**Product brief: desktop gantry machine with two heads for gauging thread inserts**

**Who and why**
- Contract moulders and die-casters must prove that every M3 insert takes a thread gauge. Hand checks are slow and tiring.
- They compare quotations, buy one or two machines and maintain them themselves.

**The job**
- Run a go gauge (M3x0.5-6H, ISO 1502) 6 mm into each insert; report missing, blocked or short threads.
- At most 5 s per insert and head, including the move to the next.
- At most 0.4 N m on the insert, even when blocked.
- Two work positions: one is loaded while the other is checked. Either head serves either position, over 150 x 180 mm.
- Position repeats within 0.1 mm.
- Gauges lift 40 mm clear of closed fixtures.
- Gauge changed within 5 minutes.

**Parts to hold**
- Moulding, 84 x 52 x 26 mm, at least two per load.
- Die-cast case, 92 x 44 x 110 mm, 144 mm across its feet.
- Each has four inserts on top, at 50 x 24 mm.

**Loads**
- 10 kg per work position, fixture included.
- 5 kg of tooling per head, for later uses.
- No head may drop when power fails.

**Site**
- Indoor bench, with plastic dust and chips.
- Footprint 900 x 1200 mm without screen and leads; height 850 mm; mass 100 kg.
- 220 V single phase, at most 1000 W; electrical equipment to IEC 60204-1.
- Air at 0.4 to 0.6 MPa, passed on to customers' clamping fixtures.

**Business**
- 200 machines a year, built to order.
- Ex-works price at most EUR 9,000.
- The maker builds small bench automation. No single tool may cost over EUR 4,000, and fitters have hand tools only.

# The design

**1. What the brief fixes**

Gauging 6 mm of M3 takes 12 turns. At 300 rpm that is 2.4 s, so about 2.6 s remain for approach, return and the next move. The heavy cases are a 10 kg table accelerating and a head holding 5 kg without power.

**2. Fixed bridge, moving tables**

- A moving bridge would carry about 14 kg of beams and columns, 13 kg of heads and 10 kg of tooling. At 3 m/s² that needs 37 x 3 = 111 N. A loaded table of about 11 kg needs 33 N.
- With both heads on one face of one beam, they could not pass. One would stand idle whenever the other served the far table.
- I therefore set two beams back to back, with one head on each outer face. Both heads cross both tables.

**3. Strokes follow from the reach**

- Table centres are 302 mm apart. X needs 302 + 150 = 452 mm and gets 500.
- Spindle lines are 480 mm apart. Y needs 480 + 180 = 660 mm and gets 700. The same stroke brings each table to the operator.
- Z gets 100 mm. The gauge tip travels from 272 to 372 mm above the bench. The lid handle tops out at 324 mm, which leaves 48 mm clear.

**4. One cheap drive, used six times**

The price decides this: all six linear axes share one motor, pulley, idler, belt clamp and guide type.

- A 10 mm lead screw would turn at 3000 rpm for 500 mm/s. A 20-tooth HTD 3M pulley moves 60 mm a turn and needs 500 rpm, which suits a closed-loop stepper.
- 1.2 N m / 9.55 mm gives 125 N peak; 94 N is the continuous rating.
- The 1000-line encoder gives 60 / 4000 = 0.015 mm per count.
- One miniature 15 rail with two blocks guides each axis. The worst is X: 73 N of slide and tooling hangs about 155 mm out, so 11 N m, and the Z body with its motor adds about 2 N m. Across the 15 mm rail, 13 N m is about 870 N, against blocks rated at 4.61 kN each.
- Polyurethane buffers end each stroke.

**5. A head that cannot drop**

Z has no counterweight. A spring-applied 1.5 N m brake on the motor shaft holds 1.5 / 0.00955 = 157 N at the belt, against 73 N. With full tooling, the motor has only 94 - 73 = 21 N of continuous force left, so such tools must move gently.

**6. Let the thread pull the gauge in**

Feeding Z in step with the thread could put the drive's 125 N peak on a crossed M3 thread. Instead the gauge sits in a quill that floats 7 mm on a spring.

- Z presses the quill in by 6.5 mm and stands still. The gauge then draws itself in by 6 mm.
- The spring gives about 4 to 8 N, an estimate to be tested.
- A sensor sees the quill pushed in at touch-down and released as the gauge enters. No touch means no insert; no release means a blocked or short thread.
- A 3 mm cross pin in a slot carries the torque. The 9.94 mm stem in its 10 mm bore lets the tip swing about 0.2 mm to find the hole.
- A 200 W servo drives directly through a clamp coupling. Its 0.64 N m covers the 0.29 N m limit, and its drive reports when that limit is reached.
- Two 6903 bearings carry the shaft. An ER16 collet holds the gauge, and 17 mm flats on the quill take a spanner against the nut.

**7. Light frame, few tools**

- Beams and columns in steel of the same section would add about 14 x 1.9 = 27 kg, and break the 100 kg limit. The frame is aluminium.
- The 100 x 100 beams are hollow, with windows in their backs, so the X motors lie inside the pair. One beam's two 3 mm flanges alone give I = 2 x 300 x 48.5² = 1.4 million mm⁴. A 111 N head with tooling at mid-span bends 700 mm by under 0.01 mm.
- Four cross members on the side rails' ledges carry the Y beds.

**8. Chips stay outside, carriages come through**

Covers lie over the Y and X rails. The Y saddle's 4 mm wings pass through 7 mm side slots; the X carriage's ears pass above and below its cover. The Y cover sags about 1 mm between its ends; nylon strips on the saddle carry it when a hand leans on it there.

**9. Holding the two parts**

- Three mouldings sit in nests under a clear lid. Rubber pads press each with about 7 N, and two magnets hold the lid.
- The case slides in from the front to two stops, under two ball plungers.
- Both fixtures sit on 6 mm dowels, so they can be exchanged.

**10. Power, air and cables**

- Drives, PLC and supplies lie on one plate in the base, cooled by a fan.
- The stop button opens a safety relay and two contactors in series. All eight drives lose power, the Z brakes close and the logic stays live.
- Head cables climb inside a column, run through the beam and enter a chain of 45 mm radius, nine times the 5 mm cables. The plugs of a head have 4, 6 or 9 poles, so none can be swapped.
- Serrated washers bite through the anodising to earth the frame.
- Two valves feed fittings on the rear deck corners.

**Making it**

- **Rails, panels, beds, saddles, columns, beams, Y and X covers, X carriages and Z bodies:** extruded 6063. With 800 columns and 400 beams a year, dies pay where casting tools would not. Each shape must be constant along its length; guide seats and their locating edges are milled afterwards.
- **Tables, Z carriages, spindle plates and housings:** milled 6061, mostly flat plates with holes from one or two sides.
- **Decks and base plates:** laser-cut 5052. **End caps of base and columns:** laser-cut 304. **Hoods and screen box:** folded DC01, powder coated.
- **Shaft and quill:** 42CrMo4, turned, hardened and ground, because they slide on each other.
- **Fixtures:** milled black acetal, with acrylic where the operator must see in.
- **Bought:** motors, drives, brakes, guides, belts, pulleys, bearings, collets, gauges, sensors, chains and electrical units.

**Putting it together**

1. Bolt the side rails and cross members. Build the Y modules aside and bolt them down. Every belt is tensioned before its cover goes on.
2. Bring up the electrics from below, wire from above, slide in the decks, then fit the end panels and the fixtures.
3. Fit the right columns, set both beam modules on by their dowels, and close the bridge with the left columns.
4. Add the X covers, Z bodies, Z motors and hoods, then the Z belt drives, brakes and Z covers.
5. Fit the spindles' collets, gauges and sensors aside and mount the spindles on dowels. Lay chains and cables; hang the screen.
6. Home the axes and teach the points.

A hatch under each beam reaches the X motor's plugs. The deck has none, so changing a drive means opening the base.

**Check against the brief**

- **6 mm go check with fault report:** to be tested. At 0.29 N m the cross pin drags about 0.15 x 0.29 / 0.005 = 9 N, more than the spring gives; a good thread should run well below that, or the spring must be made stronger. The sensor releases 5 mm in, so only the servo's torque can show a block in the last 1 mm.
- **5 s per insert:** met by calculation. 0.4 + 2.4 + 0.7 + 0.3 s, plus 0.3 s for a 50 mm move, is 4.1 s.
- **0.4 N m on the insert:** met while turning, at 0.29. Missed at a dead stop, where spindle inertia adds an estimated 1.3 N m. Turning at 100 rpm would cut this to a third, still too much, and take 7.2 s. I keep the speed, so a slip clutch must sit between quill and gauge, let go above 0.29 N m and keep the insert below 0.4, with what the mass beyond it adds. That has to be tested, and its room above the closed lid worked out.
- **Load one position while checking the other:** missed. The rear head has the reach, but the machine has no guard and needs its own, with a switched door at each table that stops all motion within reach and lets the other check run on, so the drives need separate safe cut-offs. Its layout has to be worked out around the lid, which opens toward the other table; about 10 kg is left for it.
- **150 x 180 mm for either head:** met, 198 x 220 mm.
- **0.1 mm repeat:** to be tested. The nests add 0.2 mm of play each way, so the gauge can be 0.3 mm off its hole. Its swing takes up 0.2 mm, and its 2.2 mm tip in the 2.46 mm bore of an M3 thread about 0.13 mm, which leaves little margin. If gauges miss their holes, the nests must fit closer, or press each moulding to one side.
- **40 mm lift:** met without the slip clutch, 48 mm, and open with it: it may lower the tip by 8 mm at most.
- **Gauge change in 5 minutes:** to be tested.
- **Parts held:** met, three mouldings and one case, whose 144 mm feet pass between frames 150 mm apart.
- **10 kg per table, 5 kg per head:** met, with the Z limit above. A loaded table needs 33 N of the motor's 94 N, and the X guide sees 870 N against 4.61 kN a block.
- **No drop when power fails:** met, 157 N against 73 N. A broken belt is missed: nothing then holds the head. A spring-applied clamp on each Z rail, closing with the brake and whenever an open door gives access to the head, must hold the carriage itself; its room in the Z body and its feed through the chain, which is full, have to be worked out.
- **Dust and chips:** to be tested; the cover slots are open, and only the guide blocks have wipers. If chips get in, the slots need brushes. The fan draws bench air through bare slots under the base, which must get a filter.
- **Footprint and height:** met without the guard and open with it, about 810 x 1080 mm with the chains at full stroke, and 742 mm high.
- **100 kg:** met by estimate without the guard and open with it, 85 kg; the drawn parts add up to nearer 90.
- **220 V, 1000 W:** to be tested. The ratings add up to 350 + 100 + 2 x 200 = 850 W of output, which leaves 150 W for losses.
- **IEC 60204-1:** to be tested. A single contactor with a welded contact would leave the drives live at a stop. Two therefore cut them in series, and the safety relay checks both before it resets.
- **Air to fixtures:** met, two fittings at each rear corner.
- **Hand tools only:** met. Dowels, cross pins, clinch nuts, earth studs and spindle bearings need a small press, which the fitters lack. The suppliers deliver these parts already pressed together, the spindle with its quill in place, which adds to the price.
- **Price and tool limit:** not costed. The parts and every extrusion die have to be priced before release.

The model that follows still lacks four changes, and can't be released without them: the guard, the rail clamps, the slip clutch and the fan's filter.

design.py (build123d, millimetres) builds the pieces and their assembly, and ends with product, the parts list, where each made piece names the folder of its shop programs. Its other words: bodies: what moves as one, the first standing still; joins: how the copies of a body hold; joints: a tree, each at 0 in the pose drawn; stops: copies that meet at the end of a range; couples: gears, screws, belts and cables; springs: their two ends; cables: drawn only; order: each copy with the way it comes from, and how far; show: about six seconds of the product at work; slings: cloth or cord fast to two bodies; carries: the load of its use; yearly: how many are made in a year; spec: the ratings, loads, sizes and flows of such a product; drives: what moves each axis; tools: tool points with their payload. Part 1 of 4:

FILE: design.py
"""Desktop gantry machine with two Y tables and two back-to-back threading heads."""
import math
from contextlib import contextmanager
from functools import cache, wraps

from build123d import *


# Base
HALF_W = 350  # outer face of a side rail
FOOT_H = 20
BASE_H = 113
BASE_TOP = FOOT_H + BASE_H
REAR_Y, FRONT_Y = -478, 492  # ends of the side rails
SIDE_T = 24
SIDE_GROOVES = (21, 100)  # heights on the rail; the column bolts lie in them
LEDGE_H, LEDGE_T, LEDGE_U = 73, 8, 35  # inner ledge: top, thickness, screw line
SOLE_W, SOLE_T, FOOT_U, KEY_HOLE = 47, 7, 40, 9.5  # the flange that stands on the feet, and its hole for the rear panel's screw
LEDGE_Z, LEDGE_X = FOOT_H + LEDGE_H, HALF_W - LEDGE_U
CROSS_YS, CROSS_W, CROSS_H = (-300, -50, 50, 300), 30, 20
CROSS_HALF = HALF_W - SIDE_T - 0.5
DECK_Z, DECK_T, DECK_PLAY = 129, 2, 0.5
DECK_PORT_X, DECK_PORT_YS = 297, (-450, -430, -410)
CAP_T = 1.5  # stainless end caps
REAR_D, REAR_WALL = 20, 10
REAR_FACE = REAR_Y - REAR_D
REAR_CAP_SCREWS = [(5, z) for z in (6, 41, 78, 107)]
PORT_H = 56.5  # height of fan, air and mains inlets on the rear panel
FAN_PITCH, FAN_BORE, FAN_WINDOW, AIR_X, INLET_X, INLET_PITCH = 71.5, 76, 69, 228, 288, 36
BRACKET_W, BRACKET_REACH, BRACKET_SCREWS_H = 20, 22, (12, 22)
SLOPE, SLOPE_START, NOSE = 50, 20, 60  # front panel: angle, flat top, depth
SLOPE_DROP = (NOSE - SLOPE_START) * math.tan(math.radians(SLOPE))
FRONT_SHAPE = [(0, BASE_H), (SLOPE_START, BASE_H, 3), (NOSE, BASE_H - SLOPE_DROP, 3), (NOSE, 38, 3), (44, 32), (44, 0, 2)]
FRONT_PORTS, BLOCK_SCREWS, BLOCK_BOLTS_H = [(20, 107), (54, 46), (38, 6)], [(11, 42), (11, 82)], (18, 94)
SLOPE_FACE = Plane((0, (SLOPE_START + NOSE) / 2, BASE_H - SLOPE_DROP / 2), (-1, 0, 0), (0, math.sin(math.radians(SLOPE)), math.cos(math.radians(SLOPE))))
FRONT_WALL, KEYPAD_X, KEYPAD_PITCH, BUTTON_XS, BREAKER_X, MAIN_X, STOP_X = 3, -240, 132, (-120, -50, 0, 50, 120), 175, 215, 285
BOTTOM_T, ELECTRIC_T, CLINCH_H = 1.5, 4, 2
BOTTOM_U, BOTTOM_YS, BOTTOM_XS = 17.5, (-400, -200, 0, 200, 400), (-150, 150)
BOTTOM_SCREWS = [(s * (HALF_W - BOTTOM_U), y) for s in (-1, 1) for y in BOTTOM_YS] + [(x, y) for x in BOTTOM_XS for y in (REAR_Y - 5, FRONT_Y + 7)]
FOOT_YS, BRACKET_Y = (-425, -30, 440), REAR_FACE + REAR_WALL + BRACKET_REACH
FEET = [(s * (HALF_W - FOOT_U), y) for s in (-1, 1) for y in FOOT_YS]
ELECTRIC_SCREWS = [(x, y) for x in (-293, 293) for y in (-410, -100, 110, 360)]
DSUB_Y, DSUB_H, DSUB_PITCH = 160, 50, 25  # D-sub DE-9
DSUB_SCREWS, DSUB_SHELL, JACK_H, DSUB_SHOULDER = [(s * DSUB_PITCH / 2, 0) for s in (-1, 1)], 5.9, 6, 15

# Bridge
COLUMN_W, COLUMN_T, COLUMN_WALL, COLUMN_RIB, COLUMN_BOLT = 100, 27, 6, 7.5, 33
BEAM, BEAM_Z = 100, 503  # section and middle height
BRIDGE_TOP = BEAM_Z + BEAM / 2
BEAM_SCREWS = [(84, BEAM_Z + 43), (53, BEAM_Z + 43), (84, BEAM_Z - 43)]  # distance from the bridge's middle, height
BEAM_DOWELS = [(60, BEAM_Z + 44), (68, BEAM_Z - 13)]
HATCH_AT, HATCH_SIZE, HATCH_PITCH = (-245, -33), (70, 38), 82  # in the beam's underside, below the X motor's plugs
COLUMN_CAP_YS = (-96, -4, 4, 96)
X_COVER_H, X_COVER_T, X_COVER_GAP, X_COVER_SCREW_X, X_COVER_PITCH = 75, 3, 9, 366, 37
DUCT_Y, DUCT_W, DUCT_H, DUCT_LOW, DUCT_HIGH, DUCT_X = 36, 46, 20, 68, 470, -243  # cable way through rail, column and beam
BEAM_WINDOW, BEAM_WINDOW_X, COLUMN_WINDOW, COLUMN_WINDOW_ZS = (34, 38), DUCT_X + 5, 30, (DUCT_LOW + 3, DUCT_HIGH + 1)
CHAIN_Y, CHAIN_W, CHAIN_H, CHAIN_R, CHAIN_PITCH, CHAIN_SCREW_Y = -39, 40, 15, 45, 20, -52
CHAIN_FIXED_X, CHAIN_BEND_X, CHAIN_RISE, CHAIN_SAG_R = -216, 148, 111, 400

# Linear modules, each in its own frame: x along the travel, y across from the rail, z up from the floor
FLOOR, RIB_H, RIB_W = 6, 14, 16
DATUM_W, DATUM_H, SEAT_STOCK = 2.5, 1.5, 0.5  # the milled edge that a rail is set against; stock on the carriages' seats
RAIL_W, RAIL_H, RAIL_PITCH = 15, 10, 40  # miniature 15 profile rail
BLOCK_L, BLOCK_W, BLOCK_PITCH, BLOCK_HOLES = 42, 32, 44, (20, 25)
BLOCK_TOP = RIB_H + 16
CARRIAGE_T, CARRIAGE_SINK = 11, 4.5
CARRIAGE_TOP = BLOCK_TOP + CARRIAGE_T
TRAVEL = {"X": 500, "Y": 700, "Z": 100}  # each table passes under both heads and comes out to the operator
MOTOR_AT = {"X": -312, "Y": -414, "Z": -138}
IDLER_AT = {"X": 300, "Y": 402, "Z": 90}
POSE = {"X1": -156, "X2": -156, "Y1": -104, "Y2": -179, "Z1": -9, "Z2": -48}  # from mid-travel
LOADING = {"Y1": 450, "Y2": -167}
STEPPER_S, STEPPER_L, STEPPER_PITCH, STEPPER_PILOT, STEPPER_FLANGE, STEPPER_REACH = 56.4, 74, 47.14, 38.1, 5, 35  # NEMA 23
BELT_Y, BELT_Z, BELT_W, BELT_PITCH, PULLEY_TEETH = 22, 11.5, 9, 3, 20  # HTD 3M, 60 mm a turn
PITCH_R = PULLEY_TEETH * BELT_PITCH / (2 * math.pi)
LAND_R, BACK_R, TOOTH_H = PITCH_R - 0.38, PITCH_R + 0.8, 1.15
FLANGE_D, FLANGE_T, PULLEY_FACE, PULLEY_ROOM = 23, 1.2, 10.4, 0.8  # PULLEY_ROOM: between the outer flange and the brake plate
IDLER_H, IDLER_SEAT, IDLER_HOLE, IDLER_LIP = 12, 11.04, 9.8, 1  # two 685 bearings sit in retaining compound
TENSIONER_T, TENSIONER_SLOTS = 5, (-20, -34)
CLAMP_L, CLAMP_SCREW_Y, JAW_SCREW_Z, JAW_T = 28, 39, 21, 5
BELT_SQUEEZE, JAW_GROOVE = 0.2, 1.7  # the clamp squeezes the belt's back, and wedges its teeth into narrower grooves
FLAG_Y, FLAG_T, SENSOR_PAST, SENSOR_PITCH = 44, 1, 24, 19
BUFFER_L, BUFFER_W, BUFFER_H, BUFFER_PAD = 15.5, 15, 15.5, 10.5  # the pad lies between the rail's end and the screw

# Y modules and tables
Y_X, Y_HALF_L, Y_HALF_W, Y_CENTRE = 151, 478, 59, 10  # Y_CENTRE: the bed's middle, across from the rail
Y_FLOOR = LEDGE_Z + CROSS_H + FLOOR
Y_WALL_H, Y_COVER_H, Y_BOLT = 30, 45, 36
WING_LOW, WING_TOP = 31, 35  # 2 mm under the cover, which sags 1 mm between its ends
GLIDE_Y, GLIDE_W, GLIDE_T = 43, 10, 1  # strips on the saddle, which carry the cover when a hand leans on it
Y_BED_PORT, Y_COVER_PORT = (47, 20), (55, 41)
SADDLE_L, SADDLE_GAP, SADDLE_HALF_W, SADDLE_H, SADDLE_SCREWS = 80, 60.5, 80, 47, (50, 140)
TABLE_W, TABLE_L, TABLE_T, TABLE_GRID, TABLE_DOWEL = 166, 200, 8, 25, 90
TABLE_Z = Y_FLOOR + SADDLE_H + TABLE_T

# X carriages and Z bodies
X_FLOOR, X_CENTRE = 64, 13
X_CARRIAGE_L, X_EAR_GAP, X_EAR_H, X_EAR_SCREWS = 90, 38.5, 55, (64, 88)
HEAD_PLATE_T, HEAD_SCREWS = 10, (62, 50)
Z_W, Z_CENTRE, Z_WALL_H, Z_MID = 90, 13, 35, 562
Z_TOP, Z_BOTTOM = -168, 109  # ends of the body along the travel, which points down
Z_BACK = X_FLOOR + X_EAR_H + HEAD_PLATE_T
Z_CAP_T, Z_CAP_SCREWS = 10, [(-30, -3), (0, -3), (25, -3)]
Z_COVER_W, Z_COVER_H, Z_COVER_T, Z_COVER_PITCH = 72, 49, 2, 42
Z_EAR_L, Z_EAR_H, Z_EAR_SCREWS = 58, 52, (42, 84)
Z_EARTH_X, Z_EARTH_Y, Z_EARTH_Z = -102, 37.5, 24.5  # where the head's earth wire turns into its block
Z_EARTH_SCREWS = [(Z_EARTH_X, Z_EARTH_Z + s * 3.5) for s in (-1, 1)]
BRAKE_D, BRAKE_L, BRAKE_PCD, BRAKE_Z, BRAKE_LEAD_Z, WIRE_HOLE = 56, 25, 48, 21, 36, 8  # on the Z motor's shaft, beyond the pulley
HOOD_D, HOOD_H, HOOD_T, HOOD_Z, BEND_R = 87, 141, 1.2, 599, 1.2
HOOD_VENT_Y, HOOD_VENT_ZS, HOOD_NUT_X, HOOD_NUT_ZS = 39, (14, 28, 42, 56), 35, (13, 60)
HANGER_T, HANGER_YS, HANGER_Z = 2, (65, 77), 75  # chain bracket on the hood
CHAIN_END = Z_W / 2 + 8  # moving end, from the head's middle

# Spindles: heights from the middle of the Z carriage
SPINDLE_Y, PLATE_T = 240, 8
SLIDE_Y = SPINDLE_Y - Z_BACK - FLOOR - Z_EAR_H - PLATE_T  # the slide plate's front, behind the spindle axis
MOUNT_Y = SLIDE_Y - PLATE_T
SLIDE_W, SLIDE_H, MOUNT_W, MOUNT_SCREWS = 96, 64, 76, [(-27, -22), (27, -22)]
SHELF_Z, SHELF_T, SHELF_W, SHELF_SCREW_XS = -12, 9, 64, (-10, 0, 10)
DOWEL_D, DOWEL_L, DOWEL_X, MOUNT_DOWEL_Z = 4, 12, 18, -27  # ISO 2338
DOWEL_TIGHT, DOWEL_SLIP, DOWEL_DEPTH = DOWEL_D - 0.02, DOWEL_D + 0.02, DOWEL_L / 2 + 1
SERVO_S, SERVO_L, SERVO_PILOT, SERVO_SHAFT = 60, 85, 50, 14
SERVO_PITCH = 70 / math.sqrt(2)
COUPLING_D, COUPLING_L, COUPLING_Z = 38, 44, -62
HOUSING_Z, HOUSING_H, HOUSING_R, HOUSING_FLANGE, HOUSING_SCREWS = -113, 37, 22, 10, (66, 21)
BEARING_ID, BEARING_OD, BEARING_B, SPACER_L = 17, 30, 7, 15  # 6903
JOURNAL_D = BEARING_ID + 0.01  # k6; the outer rings slide into an H7 bore
SEAT_Z = HOUSING_Z + 3
CLIP_Z = SEAT_Z + 2 * BEARING_B + SPACER_L
CLIP_SPACER_L = 4  # lifts the turning circlip clear of the lugs of the standing one
SHAFT_CLIP_Z = CLIP_Z + CLIP_SPACER_L
SHAFT_END, SHAFT_TOP, SHAFT_D, SHAFT_BORE, SHAFT_BORE_TOP, PIN_Z = -141, -45, 19, 10, -89, -123
FLOAT, QUILL_D, QUILL_TOP, QUILL_THREAD, QUILL_END = 7, 20, -109, -165, -177
QUILL_SHOULDER, SHAFT_REAMED = SHAFT_END - FLOAT, QUILL_TOP + FLOAT + 2
FLATS, FLATS_ZS = 17, (-164, -157)  # for the spanner that holds against the collet nut
PROBE_D, PROBE_L, PROBE_FACE, PROBE_Z, PROBE_ANGLE = 5, 25, QUILL_D / 2 + 1, QUILL_SHOULDER + 0.5, 145  # float sensor behind the spindle
STAY_R, STAY_W, STAY_T, STAY_SCREWS = 29, 12, 1.2, [(22.5, -8), (22.5, -16)]  # its bracket
COLLET_D, COLLET_L, COLLET_ANGLE = 16, 21, 8  # ER16 seat, ISO 15488
COLLET_SMALL = COLLET_D - 2 * COLLET_L * math.tan(math.radians(COLLET_ANGLE))
NUT_D, NUT_END, GAUGE_TIP, GAUGE_L, GAUGE_D = 22, -184, -240, 78, 4
COLLET_NOSE = [(13.6, NUT_END + 0.5), (17, QUILL_END - 3.5)]  # the cone that the nut presses on

# Fixtures: from the middle of the table's top
FIX_T, FIX_W, FIX_L, FIX_SHIFT = 8, 178, 278, (-5, -8)
FIX_BOLTS = (100, 150)
WALL_X, WALL_L, WALL_H, WALL_SCREW_YS = 66, 246, 54, (-114, -41, 41, 114)
SHELF_TOP = 3 * FIX_T + WALL_H
STATION_YS, POST_X, POST_W, POST_T, POST_H, POST_PITCH = (-83, 0, 83), 73, 46, 12, 58, 28
LID_W, LID_L, HANDLE_X, HANDLE_PITCH = 158, 240, -74, 36
HINGE_X, HINGE_LEAF, HINGE_T, HINGE_PIN_Z = POST_X - 7, 7, 2, 3.6
NEST_X, NEST_H, NEST_FLOOR, NEST_PITCH = -2, 22, 9.5, 96
PRESSER_D, PRESSER_H, PRESSER_PITCH = 10, 20, 68  # rubber pads under the lid, squeezed 0.5 mm on the work: 7 N a part
MAGNET_D, MAGNET_H, MAGNET_PITCH = 10, 4, 14  # the lid's catch, under its handle
INSERTS = (50, 24)  # pitch of the four thread inserts in a workpiece
PADS = [(x, y) for x in (-40, 40) for y in (-122, 122)]
FIX2_W, FIX2_L, FIX2_T, FIX2_Y, FRAME_X, FRAME_H, FRAME_PITCH = 198, 246, 10, -74, 80, 108, 56
STOP_BLOCKS = [(-52, -23), (52, -23)]  # the case is pushed up to them

# Screen and its arm
ARM_Z, ARM_T, ARM_H, TWIN_H, WASHER_T, PIVOT_D = 422, 16, 32, 24, 1.6, 6.4
ARM_ROOT_Y, ARM_STAND, TWIN_L, ARM_L, ARM_BOLTS_Z = 40, 20, 145, 180, (-49, 85)
TWIN_ANGLE, ARM_ANGLE, SCREEN_ANGLE = -69, 20, 28
SCREEN_W, SCREEN_H, SCREEN_D, SCREEN_T, SCREEN_BACK_T, SCREEN_RISE, LUG_STAND = 275, 205, 65, 1.2, 1.5, 21, 22
BACK_HALF = SCREEN_W / 2 - SCREEN_T - 0.2  # room for the powder coat
LUG_Z, LUG_H, LUG_SCREWS = ARM_H / 2 + WASHER_T, 30, (48, 16)
PANEL_CUT, PANEL_RISE, PANEL_CLIPS, SCREEN_SCREW_Z, SCREEN_SCREW_Y, GLAND_X = (192, 138), 4, (120, 124), 92, -10, -14

# Electrical units; their screws, the DIN rail and the board lie under the three sliding decks
UNITS = {"Motor supply": [(-178, -200)], "Logic supply": [(Y_X, -125)], "Mains filter": [(250, -390)], "Valve block": [(-255, -360)], "Controller": [(170, -230)],
         "Stepper drive": [(0, y) for y in range(-240, 161, 80)], "Servo drive": [(-Y_X, 165), (Y_X, 165)]}
UNIT_SIZE = {"Motor supply": (235, 115, 30), "Logic supply": (149, 97, 30), "Mains filter": (70, 45, 30), "Valve block": (90, 66, 34),
             "Controller": (200, 86, 40), "Stepper drive": (118, 75, 34), "Servo drive": (160, 125, 40)}  # length over the screw feet, width, height
UNIT_PITCH = {name: length - (6 if name == "Stepper drive" else 10) for name, (length, _, _) in UNIT_SIZE.items()}
VALVE_PORTS = [(x, UNIT_SIZE["Valve block"][1] / 2, 16) for x in (-24, -12, 12, 24, 0)]  # two for each fixture, then the supply
UNIT_FOOT, PLUG_H, DIN_AT, DIN_L = 2, 14, (0, -365), 180
RAIL_EARTH_Y, REAR_EARTH, FRONT_EARTH, MIDDLE_EARTH, SIDE_EARTH = -335, (255, REAR_WALL, PORT_H), (-85, 50, 44), (0, 420), (280, 100)
EARTH_BAR_AT, EARTH_BAR_PITCH, EARTH_BAR_H, EARTH_WAYS, EARTH_WAY_PITCH = (165, -328), 150, 12, 14, 9
BOARD_AT, BOARD_SIZE, BOARD_HOLES, BOARD_T, STANDOFF_H = (0, 243), (130, 80), (122, 72), 1.6, 8

PX, NX, PY, NY, UP, DOWN = (1, 0, 0), (-1, 0, 0), (0, 1, 0), (0, -1, 0), (0, 0, 1), (0, 0, -1)
CUT = Mode.SUBTRACT
PITCH = {2.5: 0.45, 3: 0.5, 4: 0.7, 5: 0.8, 6: 1}
CLEAR = {2.5: 2.9, 3: 3.4, 4: 4.5, 5: 5.5, 6: 6.6}
CAP_HEAD = {3: 5.5, 4: 7, 5: 8.5, 6: 10}
CLINCH_HOLE = {3: 4.2, 4: 5.4}
SERRATED = {2.5: (4.8, 2.7, 0.45), 3: (5.5, 3.2, 0.45), 4: (7, 4.3, 0.5), 5: (9, 5.3, 0.6), 6: (10, 6.4, 0.7)}  # washers: outside, bore, thickness


# ---------------------------------------------------------------- features
drilled = []


def piece(make):
    """Builds a piece once, and keeps its hole table with it."""
    @cache
    @wraps(make)
    def build():
        drilled.clear()
        part = make()
        part.hole_table = list(drilled)
        return part
    return build


def facing(point, way, x=None):
    return Location(Plane(point, x_dir=x, z_dir=way))


def grid(dx, dy, x=0, y=0):
    return [(x + i * dx / 2, y + j * dy / 2) for i in (-1, 1) for j in (-1, 1)]


def level(points, z):
    return [(x, y, z) for x, y in points]


def mirrored(half):
    """A whole outline from its right half."""
    return half + [(-p[0], *p[1:]) for p in reversed(half)]


def moved(points, dx, dy=0):
    return [(p[0] + dx, p[1] + dy, *p[2:]) for p in points]


def oblong(w, h, r=0, x=0, y=0):
    return [(x + i * w / 2, y + j * h / 2, r) for i, j in ((-1, -1), (1, -1), (1, 1), (-1, 1))]


def outline(points, plane=Plane.XY):
    """A sketch through corners (x, y) or (x, y, radius)."""
    with BuildSketch(plane) as sketch:
        with BuildLine():
            Polyline(*[p[:2] for p in points], close=True)
        make_face()
        for x, y, r in (p for p in points if len(p) == 3 and p[2]):
            fillet(sketch.vertices().sort_by_distance((x, y, 0))[0], r)
    return sketch.sketch


def prism(points, start, end, plane=Plane.XY, mode=Mode.ADD):
    extrude(outline(points, plane.offset(start)), amount=end - start, dir=plane.z_dir, mode=mode)


def block(x0, x1, y0, y1, z0, z1, mode=Mode.ADD):
    with Locations(((x0 + x1) / 2, (y0 + y1) / 2, (z0 + z1) / 2)):
        Box(abs(x1 - x0), abs(y1 - y0), abs(z1 - z0), mode=mode)


def rod(d, start, end, at=(0, 0, 0), way=UP, mode=Mode.ADD):
    with Locations(facing(at, way) * Pos(0, 0, (start + end) / 2)):
        Cylinder(d / 2, abs(end - start), mode=mode)


def turned(steps, mode=Mode.ADD):
    """Revolves corners (diameter, z) about z."""
    revolve(outline([(p[0] / 2, *p[1:]) for p in steps], Plane.XZ), Axis.Z, mode=mode)


def hexagon(flats):
    return [(flats / math.sqrt(3) * math.cos(k * math.pi / 3), flats / math.sqrt(3) * math.sin(k * math.pi / 3)) for k in range(6)]


def fold(start, end, a, b, t):
    """A quarter bend of sheet about the line from start to end, between the directions a and b."""
    along = Vector(end) - Vector(start)
    with BuildSketch(Plane(start, a, Vector(a).cross(Vector(b)))) as ring:
        Circle(BEND_R + t)
        Circle(BEND_R, mode=CUT)
        Rectangle(10, 10, align=Align.MIN, mode=Mode.INTERSECT)
    extrude(ring.sketch, amount=along.length, dir=along.normalized())


def drill(d, depth, way, points, through=True, kind="drill", **more):
    """Holes in the face that looks toward way."""
    with Locations(*[facing(p, way) for p in points]):
        Cylinder(d / 2, depth, align=(Align.CENTER, Align.CENTER, Align.MAX), mode=CUT)
    drilled.extend(dict(kind=kind, d=d, depth=depth, at=tuple(p), way=tuple(way), through=through, **more) for p in points)


def tap(size, depth, way, points, through=False):
    drill(size, depth, way, points, through, "tap", pitch=PITCH[size])
    if not through:
        with Locations(*[facing(p, way) for p in points]):
            Cylinder((size - PITCH[size]) / 2, depth + 2 * PITCH[size], align=(Align.CENTER, Align.CENTER, Align.MAX), mode=CUT)


def counterbore(size, depth, sunk, way, points):
    drill(CLEAR[size], depth, way, points)
    drill(CAP_HEAD[size] + 1, sunk, way, points, False, "counterbore")


def cone(size, way, points):
    """The seat of an ISO 10642 head in the holes made last."""
    mouth = 2.25 * size
    for hole in drilled[-len(points):]:
        hole["mouth"] = mouth
    with Locations(*[facing(p, way) for p in points]):
        Cone(0, mouth / 2, mouth / 2, align=(Align.CENTER, Align.CENTER, Align.MAX), mode=CUT)


def countersink(size, depth, way, points):
    drill(CLEAR[size], depth, way, points)
    cone(size, way, points)


def ream(d, depth, way, points, through=False):
    drill(d, depth, way, points, through, "ream")


# ---------------------------------------------------------------- base
DECK_H = DECK_Z - FOOT_H
SIDE_SECTION = [[(0, 0, 1), (10, 0), (10, BOTTOM_T), (SOLE_W, BOTTOM_T), (SOLE_W, BOTTOM_T + SOLE_T, 1), (SIDE_T, BOTTOM_T + SOLE_T, 2),
                 (SIDE_T, LEDGE_H - LEDGE_T), (44, LEDGE_H - LEDGE_T, 1), (44, LEDGE_H, 1), (SIDE_T, LEDGE_H),
                 (SIDE_T, DECK_H), (20, DECK_H), (20, DECK_H + DECK_T + DECK_PLAY), (SIDE_T, DECK_H + DECK_T + DECK_PLAY), (SIDE_T, BASE_H), (17, BASE_H), (17, BASE_H - 2.5),
                 (12, BASE_H - 2.5), (12, BASE_H), (0, BASE_H, 2), *[p for h in SIDE_GROOVES[::-1] for p in ((0, h + 3.5), (1.5, h + 3.5), (1.5, h - 3.5), (0, h - 3.5))]],
                [(14, 12, 1), (21, 12, 1), (21, 105, 1), (14, 105, 1), (14, 88, 1), (3, 88, 1), (3, 29, 1), (14, 29, 1)]]


def profile(section, start, end):
    """An extrusion along x: its outline, then its voids."""
    prism(section[0], start, end, Plane.YZ)
    for void in section[1:]:
        prism(void, start, end, Plane.YZ, CUT)


def side_rail(side):
    """x runs along the base (backward on the left rail), y inward from the outer face."""
    with BuildPart() as rail:
        profile(SIDE_SECTION, *sorted((side * REAR_Y, side * FRONT_Y)))
        prism(oblong(DUCT_W, DUCT_H, 6, DUCT_Y, DUCT_LOW - FOOT_H), -SIDE_T, 0, Plane.XZ, CUT)
        if side > 0:
            prism(oblong(19.6, 11.4, 3.2, DSUB_Y, DSUB_H), -3, 0, Plane.XZ, CUT)
            drill(10, 3, PY, [(DSUB_Y, SIDE_T, DSUB_H)])
            tap(3, 3, NY, [(DSUB_Y + s * DSUB_PITCH / 2, 0, DSUB_H) for s in (-1, 1)], True)
            drill(9, 3, NY, [(-205, 0, 47), (-119, 0, 47)])  # spare holes for an air set
            tap(3, 6, NY, [(-176, 0, 108), (-144, 0, 108)])
        tap(6, 12.5, NY, [(y, 1.5, h) for y in column_bolt_ys() for h in SIDE_GROOVES], True)
        tap(6, LEDGE_T, UP, [(y, LEDGE_U, LEDGE_H) for y in CROSS_YS], True)
        drill(CLEAR[5], LEDGE_T, UP, [(side * BRACKET_Y, LEDGE_U, LEDGE_H)])
        drill(KEY_HOLE, SOLE_T, DOWN, [(side * BRACKET_Y, LEDGE_U, BOTTOM_T)])
        tap(6, SOLE_T, DOWN, [(side * y, FOOT_U, BOTTOM_T) for y in FOOT_YS], True)
        tap(4, LEDGE_T, UP, [(side * RAIL_EARTH_Y, LEDGE_U, LEDGE_H)], True)
        tap(4, 10.5, DOWN, [(y, BOTTOM_U, BOTTOM_T) for y in BOTTOM_YS], True)
        tap(5, 12, (side, 0, 0), [(side * FRONT_Y, 8, h) for h in BLOCK_BOLTS_H])
    return rail.part


def column_bolt_ys():
    return [i * COLUMN_W / 2 + j * COLUMN_BOLT for i in (-1, 1) for j in (-1, 1)]


@piece
def make_right_rail():
    return side_rail(1)


@piece
def make_left_rail():
    return side_rail(-1)


@piece
def make_cross_member():
    with BuildPart() as bar:
        block(-CROSS_HALF, CROSS_HALF, -CROSS_W / 2, CROSS_W / 2, 0, CROSS_H)
        counterbore(6, CROSS_H, 8, UP, [(s * LEDGE_X, 0, CROSS_H) for s in (-1, 1)])
        tap(5, 12, UP, [(i * Y_X + j * Y_BOLT, 0, CROSS_H) for i in (-1, 1) for j in (-1, 1)])
    return bar.part


REAR_SECTION = [[(0, 0, 2), (9, 0), (9, BOTTOM_T), (REAR_D, BOTTOM_T), (REAR_D, 9), (REAR_WALL, 9, 1), (REAR_WALL, BASE_H - 6, 1), (REAR_D, BASE_H - 6), (REAR_D, BASE_H), (0, BASE_H, 5)]]


@piece
def make_rear_panel():
    with BuildPart() as panel:
        profile(REAR_SECTION, -HALF_W, HALF_W)
        prism(oblong(FAN_WINDOW, FAN_WINDOW, 9, 0, PORT_H), -REAR_WALL, 0, Plane.XZ, CUT)
        prism(oblong(28, 31, 3.2, INLET_X, PORT_H), -REAR_WALL, 0, Plane.XZ, CUT)  # IEC 60320 C14 with fuse
        drill(CLEAR[4], REAR_WALL, NY, [(x, 0, z) for x, z in grid(FAN_PITCH, FAN_PITCH, 0, PORT_H)])
        drill(12.2, REAR_WALL, NY, [(AIR_X, 0, PORT_H)])
        tap(3, REAR_WALL, NY, [(INLET_X + s * INLET_PITCH / 2, 0, PORT_H) for s in (-1, 1)], True)
        tap(3, 6.5, PY, [(s * LEDGE_X, REAR_WALL, LEDGE_H + h) for s in (-1, 1) for h in BRACKET_SCREWS_H])
        tap(4, 6, PY, [REAR_EARTH])
        tap(4, 7.5, DOWN, [(x, REAR_D - 5, BOTTOM_T) for x in BOTTOM_XS], True)
        for s in (-1, 1):
            tap(3, 8, (s, 0, 0), [(s * HALF_W, y, z) for y, z in REAR_CAP_SCREWS])
    return panel.part


@piece
def make_rear_cap():
    with BuildPart() as cap:
        prism([(0, 0, 2), (REAR_D, 0), (REAR_D, BASE_H), (0, BASE_H, 5)], 0, CAP_T)
        drill(CLEAR[3], CAP_T, UP, level(REAR_CAP_SCREWS, CAP_T))
    return cap.part


BRACKET_SECTION = [[(0, 0), (30, 0), (30, 7), (7, 7), (7, 30), (0, 30)]]


@piece
def make_panel_bracket():
    with BuildPart() as bracket:
        profile(BRACKET_SECTION, -BRACKET_W / 2, BRACKET_W / 2)
        drill(CLEAR[3], 7, NY, [(0, 0, h) for h in BRACKET_SCREWS_H])
        tap(5, 7, DOWN, [(0, BRACKET_REACH, 0)], True)
    return bracket.part


def under_slope(y):
    """Height of the sloping wall's inner face."""
    return BASE_H - (y - SLOPE_START) * math.tan(math.radians(SLOPE)) - FRONT_WALL / math.cos(math.radians(SLOPE))


FRONT_SECTION = [FRONT_SHAPE + [(14, 0), (14, BOTTOM_T), (0, BOTTOM_T), (0, 8), (33, 8), (33, 11, 1), (41, 11), (41, 34), (50, 38), (50, 50, 1), (NOSE - FRONT_WALL, 50),
                                (NOSE - FRONT_WALL, under_slope(NOSE - FRONT_WALL)), (25, under_slope(25)), (16, under_slope(25), 1), (16, DECK_H - 1), (0, DECK_H - 1)]]


def on_slope(xs):
    return [tuple(SLOPE_FACE.from_local_coords((x, 0))) for x in xs]


@piece
def make_front_panel():
    way = tuple(SLOPE_FACE.z_dir)
    with BuildPart() as panel:
        profile(FRONT_SECTION, -HALF_W, HALF_W)
        drill(19.2, FRONT_WALL, way, on_slope([KEYPAD_X, *BUTTON_XS]))
        drill(22.3, FRONT_WALL, way, on_slope([MAIN_X, STOP_X]))
        drill(12.2, FRONT_WALL, way, on_slope([BREAKER_X]))
        tap(3, FRONT_WALL, way, on_slope([KEYPAD_X + s * KEYPAD_PITCH / 2 for s in (-1, 1)]), True)
        tap(4, 6, NY, [FRONT_EARTH])
        tap(4, 6.5, DOWN, [(x, 7, BOTTOM_T) for x in BOTTOM_XS], True)
        for s in (-1, 1):
            tap(3, 8, (s, 0, 0), [(s * HALF_W, y, z) for y, z in FRONT_PORTS])
    return panel.part


@piece
def make_front_cap():
    with BuildPart() as cap:
        prism(FRONT_SHAPE + [(0, 0)], 0, CAP_T)
        drill(CLEAR[3], CAP_T, UP, level(FRONT_PORTS + BLOCK_SCREWS, CAP_T))
    return cap.part


@piece
def make_panel_block():  # ties a front cap to the end of a side rail
    with BuildPart() as tie:
        block(-8, 8, 0, 18, 11, 101)
        counterbore(5, 18, 8, PY, [(0, 18, h) for h in BLOCK_BOLTS_H])
        tap(3, 16, PX, [(8, y, z) for y, z in BLOCK_SCREWS], True)
    return tie.part


def deck_sheet(x0, x1):
    prism(oblong(x1 - x0 - 2 * DECK_PLAY, FRONT_Y - REAR_Y - 2 * DECK_PLAY, 1, (x0 + x1) / 2, (FRONT_Y + REAR_Y) / 2), 0, DECK_T)


@piece
def make_middle_deck():
    with BuildPart() as deck:
        deck_sheet(Y_HALF_W - 3 - Y_X, Y_X - Y_HALF_W + 3)
        reach = Y_X + Y_HALF_W - 3 - DECK_PLAY
        block(-reach, reach, Y_HALF_L + DECK_PLAY, FRONT_Y - DECK_PLAY, 0, DECK_T)
        drill(4, DECK_T, UP, [(*MIDDLE_EARTH, DECK_T)])  # flush earth stud
    return deck.part


@piece
def make_side_deck():
    with BuildPart() as deck:
        deck_sheet(Y_X + Y_HALF_W - 3, HALF_W - 20)
        drill(12.2, DECK_T, UP, [(DECK_PORT_X, y, DECK_T) for y in DECK_PORT_YS])
        drill(4, DECK_T, UP, [(*SIDE_EARTH, DECK_T)])  # flush earth stud
    return deck.part


@piece
def make_bottom_plate():
    y0, y1 = REAR_Y - 10.5, FRONT_Y + 13.5
    with BuildPart() as plate:
        prism(oblong(2 * HALF_W - 21, y1 - y0, 2, 0, (y0 + y1) / 2), 0, BOTTOM_T)
        with BuildSketch():  # air inlet for the fan
            with Locations((-80, 420)), GridLocations(14, 1, 16, 1):
                SlotOverall(70, 5, rotation=90)
        extrude(amount=BOTTOM_T, mode=CUT)
        drill(CLEAR[4], BOTTOM_T, UP, level(BOTTOM_SCREWS, BOTTOM_T))
        drill(CLINCH_HOLE[4], BOTTOM_T, UP, level(ELECTRIC_SCREWS, BOTTOM_T))
        drill(CLEAR[6], BOTTOM_T, UP, level(FEET, BOTTOM_T))
        drill(KEY_HOLE, BOTTOM_T, UP, [(s * LEDGE_X, BRACKET_Y, BOTTOM_T) for s in (-1, 1)])
    return plate.part


def unit_screws(name):
    return [(x + s * UNIT_PITCH[name] / 2, y) for x, y in UNITS[name] for s in (-1, 1)]


DIN_SCREWS = [(DIN_AT[0] + s * (DIN_L / 2 - 8), DIN_AT[1]) for s in (-1, 1)]
EARTH_BAR_SCREWS = [(s * EARTH_BAR_PITCH / 2, 0) for s in (-1, 1)]


@piece
def make_electrical_plate():
    with BuildPart() as plate:
        prism(oblong(602, 790, 5, 0, -25), 0, ELECTRIC_T)
        drill(CLEAR[4], ELECTRIC_T, UP, level(ELECTRIC_SCREWS, ELECTRIC_T))
        tap(4, ELECTRIC_T, UP, level([p for name in UNITS for p in unit_screws(name)] + DIN_SCREWS + moved(EARTH_BAR_SCREWS, *EARTH_BAR_AT), ELECTRIC_T), True)
        tap(3, ELECTRIC_T, UP, level(grid(*BOARD_HOLES, *BOARD_AT), ELECTRIC_T), True)
    return plate.part


@piece
def make_io_board():
    with BuildPart() as board:
        prism(oblong(*BOARD_SIZE), 0, BOARD_T)
        drill(3.2, BOARD_T, UP, level(grid(*BOARD_HOLES), BOARD_T))
    return board.part


# ---------------------------------------------------------------- what all six linear modules share
RIB = [(RIB_W / 2, 0), (RIB_W / 2, RIB_H), (-RAIL_W / 2, RIB_H), (-RAIL_W / 2, RIB_H + DATUM_H), (-RAIL_W / 2 - DATUM_W, RIB_H + DATUM_H), (-RAIL_W / 2 - DATUM_W, 0)]
RAIL_SEAT = (-RAIL_W / 2, RIB_W / 2, RIB_H, DATUM_H)  # a strip that is milled after extrusion: from y, to y, finished z, stock
BLOCK_SEAT = (-BLOCK_W / 2 - 1, FLAG_Y, BLOCK_TOP, -SEAT_STOCK)
BLOCK_SCREWS_XY = [p for s in (-1, 1) for p in grid(*BLOCK_HOLES, s * BLOCK_PITCH / 2)]
CLAMP_SCREWS_XY = [(-10, CLAMP_SCREW_Y), (10, CLAMP_SCREW_Y)]
JAW_SCREW_XS = (-4.5, 4.5)


def rail_length(axis):
    return TRAVEL[axis] + BLOCK_PITCH + BLOCK_L


def rail_holes(axis):
    count = (rail_length(axis) - 12) // RAIL_PITCH + 1
    return [((k - (count - 1) / 2) * RAIL_PITCH, 0) for k in range(count)]


def buffer_holes(axis):
    return [(s * (rail_length(axis) / 2 + BUFFER_PAD), 0) for s in (-1, 1)]


def motor_holes(axis):
    return grid(STEPPER_PITCH, STEPPER_PITCH, MOTOR_AT[axis], BELT_Y)


def sensor_at(axis):
    return -TRAVEL[axis] / 2 - SENSOR_PAST


def sensor_holes(axis):
    return [(sensor_at(axis) + s * SENSOR_PITCH / 2, FLAG_Y) for s in (-1, 1)]


def tensioner_holes(axis):
    return [(IDLER_AT[axis] + x, BELT_Y) for x in TENSIONER_SLOTS]


def module_seats(axis):
    """The motor's seat and the holes for rail, buffers, sensor and tensioner in a module's profile."""
    motor = (MOTOR_AT[axis], BELT_Y, -FLOOR)
    rod(STEPPER_PILOT + 0.1, 0, 2, motor, mode=CUT)
    rod(FLANGE_D + 1, 0, FLOOR, motor, mode=CUT)
    tap(3, 8, UP, level(rail_holes(axis), RIB_H))
    tap(6, 11.5, UP, level(buffer_holes(axis), RIB_H))
    tap(4, 7, DOWN, level(motor_holes(axis)[::2], -FLOOR))
    tap(4, FLOOR, DOWN, level(motor_holes(axis)[1::2] + tensioner_holes(axis), -FLOOR), True)
    tap(3, FLOOR, DOWN, level(sensor_holes(axis), -FLOOR), True)
    drill(5, FLOOR, UP, [(sensor_at(axis), FLAG_Y, 0)])


def carriage_holes():
    counterbore(3, CARRIAGE_T, CARRIAGE_SINK, UP, level(BLOCK_SCREWS_XY + CLAMP_SCREWS_XY, CARRIAGE_TOP))


@piece
def make_tensioner():
    top = BELT_Z - 5
    with BuildPart() as plate:
        with BuildSketch():
            with Locations((-17, 0)):
                RectangleRounded(52, 16, 3)
            with Locations(*[(x, 0) for x in TENSIONER_SLOTS]):
                SlotOverall(10.5, CLEAR[4], mode=CUT)
        extrude(amount=TENSIONER_T)
        rod(7, TENSIONER_T, top)  # bears on the inner rings only
        tap(5, top, UP, [(0, 0, top)], True)
    return plate.part


@piece
def make_belt_clamp():
    land, back, out = BELT_Y + LAND_R, BELT_Y + BACK_R - BELT_SQUEEZE, FLAG_Y - FLAG_T / 2
    with BuildPart() as clamp:
        prism([(back, 6), (out, 6), (out, BLOCK_TOP), (land, BLOCK_TOP), (land, 17), (back, 17)], -CLAMP_L / 2, CLAMP_L / 2, Plane.YZ)
        drill(CLEAR[3], out - land, NY, [(x, land, JAW_SCREW_Z) for x in JAW_SCREW_XS])
        tap(3, 7, UP, level(CLAMP_SCREWS_XY, BLOCK_TOP))
    return clamp.part


@piece
def make_belt_jaw():
    land = BELT_Y + LAND_R
    with BuildPart() as jaw:
        block(-12.5, 12.5, land - JAW_T, land, 6, 27)
        with BuildSketch(Plane.XZ.offset(-land)):  # grooves for eight HTD 3M teeth
            with Locations((0, 10)), GridLocations(BELT_PITCH, 1, 8, 1):
                SlotOverall(15, JAW_GROOVE, rotation=90)
        extrude(amount=TOOTH_H + 0.1, mode=CUT)
        tap(3, JAW_T, PY, [(x, land, JAW_SCREW_Z) for x in JAW_SCREW_XS], True)
    return jaw.part


@piece
def make_home_flag():
    with BuildPart() as flag:
        prism([(-SENSOR_PAST - 4, 8, 1), (10, 8, 1), (10, 26, 1), (-10, 26, 1), (-10, 15, 1), (-SENSOR_PAST - 4, 15, 1)], 0, FLAG_T)
        drill(CLEAR[3], FLAG_T, UP, [(x, JAW_SCREW_Z, FLAG_T) for x in JAW_SCREW_XS])
    return flag.part


# ---------------------------------------------------------------- Y modules
DECK_SLOT = DECK_Z - Y_FLOOR
Y_WALL = [(Y_HALF_W, -FLOOR, 1), (Y_HALF_W, DECK_SLOT), (Y_HALF_W - 3, DECK_SLOT), (Y_HALF_W - 3, DECK_SLOT + DECK_T + DECK_PLAY), (Y_HALF_W, DECK_SLOT + DECK_T + DECK_PLAY),
          (Y_HALF_W, 21), (Y_HALF_W - 0.8, 22), (Y_HALF_W, 23), (Y_HALF_W, Y_WALL_H, 1), (55, Y_WALL_H, 1), (55, 24), (43, 24, 2), (43, 16, 2), (53, 16), (53, 0, 1)]
Y_BED_SECTION = [moved(Y_WALL, Y_CENTRE) + RIB + moved(mirrored(Y_WALL)[len(Y_WALL):], Y_CENTRE)]
Y_BED_BOLTS = [(y, Y_CENTRE + s * Y_BOLT) for y in CROSS_YS for s in (-1, 1)]
Y_COVER_SECTION = [mirrored([(51, Y_COVER_H - 2), (51, Y_COVER_H - 8, 1), (Y_HALF_W, Y_COVER_H - 8, 0.5), (Y_HALF_W, Y_COVER_H, 1.5)])]
SADDLE_SECTION = [moved(mirrored([(50, BLOCK_TOP), (50, WING_LOW), (SADDLE_GAP, WING_LOW), (SADDLE_GAP, 28), (SADDLE_HALF_W, 28, 1), (SADDLE_HALF_W, SADDLE_H), (SADDLE_GAP, SADDLE_H), (SADDLE_GAP, WING_TOP, 0.5),
                                  (50, WING_TOP, 0.5), (50, CARRIAGE_TOP, 1)]), Y_CENTRE)]
SADDLE_SEATS = [BLOCK_SEAT, *[(*sorted(Y_CENTRE + s * y for y in (SADDLE_GAP, SADDLE_HALF_W)), SADDLE_H, SEAT_STOCK) for s in (-1, 1)]]


@piece
def make_y_bed():
    with BuildPart() as bed:
        profile(Y_BED_SECTION, -Y_HALF_L, Y_HALF_L)
        module_seats("Y")
        drill(CLEAR[5], FLOOR, UP, level(Y_BED_BOLTS, 0))
        for end in (-1, 1):
            tap(3, 8, (end, 0, 0), [(end * Y_HALF_L, Y_CENTRE + s * Y_BED_PORT[0], Y_BED_PORT[1]) for s in (-1, 1)])
    return bed.part


@piece
def make_y_cover():
    with BuildPart() as cover:
        profile(Y_COVER_SECTION, -Y_HALF_L, Y_HALF_L)
        for end in (-1, 1):
            tap(3, 8, (end, 0, 0), [(end * Y_HALF_L, s * Y_COVER_PORT[0], Y_COVER_PORT[1]) for s in (-1, 1)])
    return cover.part


Y_END_SCREWS = [(s * u, w) for u, w in (Y_BED_PORT, Y_COVER_PORT) for s in (-1, 1)]


@piece
def make_y_end_plate():
    low = BASE_TOP - Y_FLOOR + 0.5
    with BuildPart() as plate:
        prism(oblong(2 * Y_HALF_W, Y_COVER_H - low, 1.5, 0, (Y_COVER_H + low) / 2), 0, CAP_T)
        drill(CLEAR[3], CAP_T, UP, level(Y_END_SCREWS, CAP_T))
    return plate.part


@piece
def make_saddle():  # its wings pass through the slots between bed and cover
    with BuildPart() as saddle:
        profile(SADDLE_SECTION, -SADDLE_L / 2, SADDLE_L / 2)
        carriage_holes()
        tap(5, 11, UP, level(grid(*SADDLE_SCREWS, 0, Y_CENTRE), SADDLE_H))
    return saddle.part


DOWELS = [(0, -TABLE_DOWEL), (0, TABLE_DOWEL)]


@piece
def make_table():
    with BuildPart() as table:
        prism(oblong(TABLE_W, TABLE_L, 4), -TABLE_T, 0)
        counterbore(5, TABLE_T, 5.2, UP, level(grid(*SADDLE_SCREWS[::-1]), 0))
        tap(5, TABLE_T, UP, [(i * TABLE_GRID, j * TABLE_GRID, 0) for i in range(-2, 3) for j in range(-3, 4)], True)
        drill(5.98, TABLE_T, UP, level(DOWELS, 0), kind="ream")  # press fit for ISO 2338 pins
    return table.part


# ---------------------------------------------------------------- bridge
COLUMN_SECTION = [[(-50, 0, 1), *[p for y in (-COLUMN_BOLT, COLUMN_BOLT) for p in ((y - 2, 0), (y - 2, 1), (y + 2, 1), (y + 2, 0))], (50, 0, 1), (50, COLUMN_T, 2),
                   (-25, COLUMN_T), (-26, COLUMN_T - 0.8), (-27, COLUMN_T), (-50, COLUMN_T, 2)],
                  [(-42, COLUMN_WALL, 1), (42, COLUMN_WALL, 1), (42, COLUMN_T - 3, 1), (16, COLUMN_T - 3), (16, COLUMN_T - COLUMN_RIB, 1), (4, COLUMN_T - COLUMN_RIB, 1),
                   (4, COLUMN_T - 3), (-42, COLUMN_T - 3, 1)]]

def column(end):
    """x is the height, z points outward; end is -1 for the rear column on the right, 1 for the front one."""
    def across(y):
        return end * (COLUMN_W / 2 - y)
    feet = [(FOOT_H + h, s * COLUMN_BOLT) for h in SIDE_GROOVES for s in (-1, 1)]
    heads = [(z, across(y)) for y, z in BEAM_SCREWS]
    with BuildPart() as post:
        profile(COLUMN_SECTION, FOOT_H, BRIDGE_TOP)
        if end > 0:
            for z in COLUMN_WINDOW_ZS:
                prism(oblong(COLUMN_WINDOW, DUCT_W, 6, z, across(DUCT_Y)), 0, COLUMN_WALL, mode=CUT)
            tap(5, COLUMN_RIB, UP, [(ARM_Z + z, across(ARM_ROOT_Y), COLUMN_T) for z in ARM_BOLTS_Z], True)
        else:
            tap(4, 3, UP, [(310, 0, COLUMN_T)], True)  # spare hole for a cable clip
        for size, points in ((6, feet), (4, heads)):  # the heads go in through the outer wall and bear on the inner one
            drill(CAP_HEAD[size] + 1, COLUMN_RIB, UP, level(points, COLUMN_T))
            drill(CLEAR[size], COLUMN_WALL, DOWN, level(points, 0))
        ream(DOWEL_SLIP, COLUMN_WALL, DOWN, [(z, across(y), 0) for y, z in BEAM_DOWELS], True)
        tap(4, 8, (0, -end, 0), [(BEAM_Z + s * X_COVER_PITCH / 2, across(COLUMN_W), X_COVER_SCREW_X - HALF_W) for s in (-1, 1)], True)
        tap(3, 8, PX, [(BRIDGE_TOP, across(y), COLUMN_T / 2) for y in COLUMN_CAP_YS[2:]])
    return post.part


@piece
def make_plain_column():
    return column(-1)


@piece
def make_cable_column():
    return column(1)


@piece
def make_column_cap():
    with BuildPart() as cap:
        prism(oblong(COLUMN_T, 2 * COLUMN_W, 2), 0, CAP_T)
        drill(CLEAR[3], CAP_T, UP, [(0, y, CAP_T) for y in COLUMN_CAP_YS])
    return cap.part


BEAM_FRONT = BEAM - X_FLOOR
BEAM_FLANGE = [(50, -X_FLOOR, 0.5), (50, BEAM_FRONT, 4), (45, BEAM_FRONT), (45, 24), (39, 24, 2), (39, 16, 2), (46, 16), (46, 0, 1)]
BEAM_SECTION = [moved(BEAM_FLANGE, X_CENTRE) + RIB + moved(mirrored(BEAM_FLANGE)[len(BEAM_FLANGE):], X_CENTRE),
                moved([(-47, -FLOOR, 1), (39, -FLOOR), (39, -15, 2), (47, -15), (47, 3 - X_FLOOR, 1), (-47, 3 - X_FLOOR, 1)], X_CENTRE)]
CHAIN_FOOT = [(CHAIN_FIXED_X + x, CHAIN_SCREW_Y) for x in (6, 15)]
HATCH_SCREWS = [(s * HATCH_PITCH / 2, 0) for s in (-1, 1)]


@piece
def make_beam():
    top = X_CENTRE + BEAM / 2
    with BuildPart() as beam:
        profile(BEAM_SECTION, -HALF_W, HALF_W)
        for s in (-1, 1):  # windows in the back for this beam's motor and its neighbour's
            prism(oblong(84, 64, 6, s * (MOTOR_AT["X"] + 11), BELT_Y), -X_FLOOR, 3 - X_FLOOR, mode=CUT)
        prism(oblong(*BEAM_WINDOW, 6, BEAM_WINDOW_X, -CHAIN_Y - X_FLOOR), -top, 11 - top, Plane.XZ, CUT)  # the cables rise to the chain here
        prism(oblong(*HATCH_SIZE, 6, *HATCH_AT), BEAM - top - 3, BEAM - top, Plane.XZ, CUT)
        tap(3, 3, NY, [(x, top - BEAM, z) for x, z in moved(HATCH_SCREWS, *HATCH_AT)], True)
        module_seats("X")
        tap(3, 7, PY, [(x, top, -y - X_FLOOR) for x, y in CHAIN_FOOT])
        for s in (-1, 1):
            tap(4, 12, (s, 0, 0), [(s * HALF_W, z - BEAM_Z + X_CENTRE, y - X_FLOOR) for y, z in BEAM_SCREWS])
            ream(DOWEL_TIGHT, DOWEL_DEPTH, (s, 0, 0), [(s * HALF_W, z - BEAM_Z + X_CENTRE, y - X_FLOOR) for y, z in BEAM_DOWELS])
    return beam.part


@piece
def make_beam_hatch():
    with BuildPart() as hatch:
        prism(oblong(HATCH_PITCH + 12, HATCH_SIZE[1] + 8, 4), 0, CAP_T)
        drill(CLEAR[3], CAP_T, UP, level(HATCH_SCREWS, CAP_T))
    return hatch.part


X_COVER_SECTION = [mirrored([(35.5, 0), (35.5, -2), (X_COVER_H / 2, -2), (X_COVER_H / 2, X_COVER_T, 2.5),
                             *[p for y in (11, 6.6, 2.2) for p in ((y + 0.8, X_COVER_T), (y, X_COVER_T - 0.6), (y - 0.8, X_COVER_T))]])]
X_COVER_SCREWS = grid(2 * X_COVER_SCREW_X, X_COVER_PITCH)


@piece
def make_x_cover():
    with BuildPart() as cover:
        profile(X_COVER_SECTION, -HALF_W - COLUMN_T + 1, HALF_W + COLUMN_T - 1)
        countersink(4, X_COVER_T, UP, level(X_COVER_SCREWS, X_COVER_T))
    return cover.part


@piece
def make_cover_spacer():
    with BuildPart() as spacer:
        prism(oblong(20, 70, 1), 0, X_COVER_GAP)
        drill(CLEAR[4], X_COVER_GAP, UP, [(0, s * X_COVER_PITCH / 2, X_COVER_GAP) for s in (-1, 1)])
    return spacer.part


X_CARRIAGE_SECTION = [moved(mirrored([(44, BLOCK_TOP, 1), (44, BEAM_FRONT + 1), (50, BEAM_FRONT + 1, 1), (50, X_EAR_H), (X_EAR_GAP, X_EAR_H), (X_EAR_GAP, CARRIAGE_TOP, 0.5)]), X_CENTRE)]
X_CARRIAGE_SEATS = [BLOCK_SEAT, *[(*sorted(X_CENTRE + s * y for y in (X_EAR_GAP, BEAM / 2)), X_EAR_H, SEAT_STOCK) for s in (-1, 1)]]


@piece
def make_x_carriage():  # its ears pass above and below the X cover
    with BuildPart() as carriage:
        profile(X_CARRIAGE_SECTION, -X_CARRIAGE_L / 2, X_CARRIAGE_L / 2)
        carriage_holes()
        tap(5, 10, UP, level(grid(*X_EAR_SCREWS, 0, X_CENTRE), X_EAR_H))
    return carriage.part


@piece
def make_head_plate():
    with BuildPart() as plate:
        prism(oblong(Z_W - 2, BEAM, 2), 0, HEAD_PLATE_T)
        counterbore(5, HEAD_PLATE_T, 6, UP, level(grid(*X_EAR_SCREWS), HEAD_PLATE_T))
        tap(5, HEAD_PLATE_T, UP, level(grid(*HEAD_SCREWS), HEAD_PLATE_T), True)
    return plate.part


# ---------------------------------------------------------------- Z modules
Z_WALL = [(Z_W / 2, -FLOOR, 1), *[p for w in (10, 14, 22) for p in ((Z_W / 2, w - 1), (Z_W / 2 - 0.8, w), (Z_W / 2, w + 1))], (Z_W / 2, Z_WALL_H, 3), (41, Z_WALL_H), (41, 0, 1)]
Z_BODY_SECTION = [moved(Z_WALL, Z_CENTRE) + RIB + moved(mirrored(Z_WALL)[len(Z_WALL):], Z_CENTRE)]
Z_BODY_BOLTS = grid(*HEAD_SCREWS[::-1], Z_MID - BEAM_Z, Z_CENTRE)
HOOD_SCREWS = [(Z_MID - HOOD_Z - z, Z_CENTRE + s * HOOD_NUT_X) for z in HOOD_NUT_ZS for s in (-1, 1)]
Z_COVER_SCREWS = [(x, Z_CENTRE + s * Z_COVER_PITCH / 2) for x in (Z_TOP - Z_CAP_T / 2, Z_BOTTOM + Z_CAP_T / 2) for s in (-1, 1)]
BRAKE_SCREWS = [(BRAKE_PCD / 2 * math.cos(math.radians(a)), BRAKE_PCD / 2 * math.sin(math.radians(a))) for a in (60, 180, 300)]  # from the motor's axis
BRAKE_PLATE_SCREWS, BRAKE_DOWEL = [(-20, -BELT_Y - 2), (20, -BELT_Y - 2)], [(0, -BELT_Y - 2)]


@piece
def make_z_body():
    with BuildPart() as body:
        profile(Z_BODY_SECTION, Z_TOP, Z_BOTTOM)
        module_seats("Z")
        drill(CLEAR[5], FLOOR, UP, level(Z_BODY_BOLTS, 0))
        drill(CLEAR[3], FLOOR, UP, level(HOOD_SCREWS, 0))
        drill(CLEAR[5], FLOOR, UP, [(-4, Z_CENTRE + s * HEAD_SCREWS[0] / 2, 0) for s in (-1, 1)])  # spare mounting holes
        tap(3, 8, UP, level(moved(BRAKE_PLATE_SCREWS, MOTOR_AT["Z"], BELT_Y), RIB_H))
        ream(DOWEL_TIGHT, DOWEL_DEPTH, UP, level(moved(BRAKE_DOWEL, MOTOR_AT["Z"], BELT_Y), RIB_H))
        drill(WIRE_HOLE, FLOOR, UP, [(Z_EARTH_X, Z_EARTH_Y, 0)])
        drill(CLEAR[2.5], 4, PY, [(x, Z_CENTRE + Z_W / 2, z) for x, z in Z_EARTH_SCREWS])
        for x, way in ((Z_TOP, NX), (Z_BOTTOM, PX)):
            tap(3, 7.5, way, [(x, Z_CENTRE + y, z) for y, z in Z_CAP_SCREWS])
    return body.part


@piece
def make_z_cap():
    with BuildPart() as cap:
        prism(mirrored([(Z_W / 2, -FLOOR, 1), (Z_W / 2, Z_WALL_H + 3, 3), (Z_COVER_W / 2, Z_COVER_H)]), 0, Z_CAP_T)
        drill(3.2, Z_CAP_T, UP, level(Z_CAP_SCREWS, Z_CAP_T))
        tap(3, 8, PY, [(s * Z_COVER_PITCH / 2, Z_COVER_H, Z_CAP_T / 2) for s in (-1, 1)])
    return cap.part


@piece
def make_z_cover():
    with BuildPart() as cover:
        prism(oblong(Z_BOTTOM - Z_TOP + 2 * Z_CAP_T, Z_COVER_W, 2, (Z_TOP + Z_BOTTOM) / 2, Z_CENTRE), 0, Z_COVER_T)
        drill(CLEAR[3], Z_COVER_T, UP, level(Z_COVER_SCREWS, Z_COVER_T))
    return cover.part


@piece
def make_z_carriage():  # its ears pass on both sides of the Z cover
    with BuildPart() as carriage:
        block(-40, 40, Z_CENTRE - 39, Z_CENTRE + 39, BLOCK_TOP, CARRIAGE_TOP)
        prism(moved(mirrored([(Z_EAR_L / 2, -47), (Z_EAR_L / 2, -39, 4.5), (40, -39), (40, 39), (Z_EAR_L / 2, 39, 4.5), (Z_EAR_L / 2, 47)]), 0, Z_CENTRE), Z_WALL_H + 1, CARRIAGE_TOP)
        for s in (-1, 1):
            block(-Z_EAR_L / 2, Z_EAR_L / 2, Z_CENTRE + s * 37, Z_CENTRE + s * 47, CARRIAGE_TOP, Z_EAR_H)
        carriage_holes()
        tap(4, 10, UP, level(grid(*Z_EAR_SCREWS, 0, Z_CENTRE), Z_EAR_H))
    return carriage.part


@piece
def make_brake_plate():  # lies on the rail's seat, against its edge, and reaches over pulley and belt
    half, tunnel, roof = BRAKE_D / 2, FLANGE_D / 2 + 1, BELT_Z + PULLEY_FACE / 2 + FLANGE_T + PULLEY_ROOM
    with BuildPart() as plate:
        prism([(-half - 1, -BELT_Y - RAIL_W / 2, 2), (half, -BELT_Y - RAIL_W / 2, 2), (half, half, 10), (-half - 1, half, 10)], RIB_H, BRAKE_Z)
        prism([(-tunnel, -tunnel, 10), (half, -tunnel), (half, tunnel), (-tunnel, tunnel, 10)], RIB_H, roof, mode=CUT)
        drill(10, BRAKE_Z - roof, UP, [(0, 0, BRAKE_Z)])
        counterbore(3, BRAKE_Z - RIB_H, 3.4, UP, level(BRAKE_PLATE_SCREWS, BRAKE_Z))
        ream(DOWEL_SLIP, BRAKE_Z - RIB_H, UP, level(BRAKE_DOWEL, BRAKE_Z), True)
        tap(3, BRAKE_Z - RIB_H, UP, level(BRAKE_SCREWS, BRAKE_Z), True)
    return plate.part


def tube(outer, inner, length):
    with BuildPart() as ring:
        with BuildSketch():
            Circle(outer / 2)
            Circle(inner / 2, mode=CUT)
        extrude(amount=length)
    return ring.part
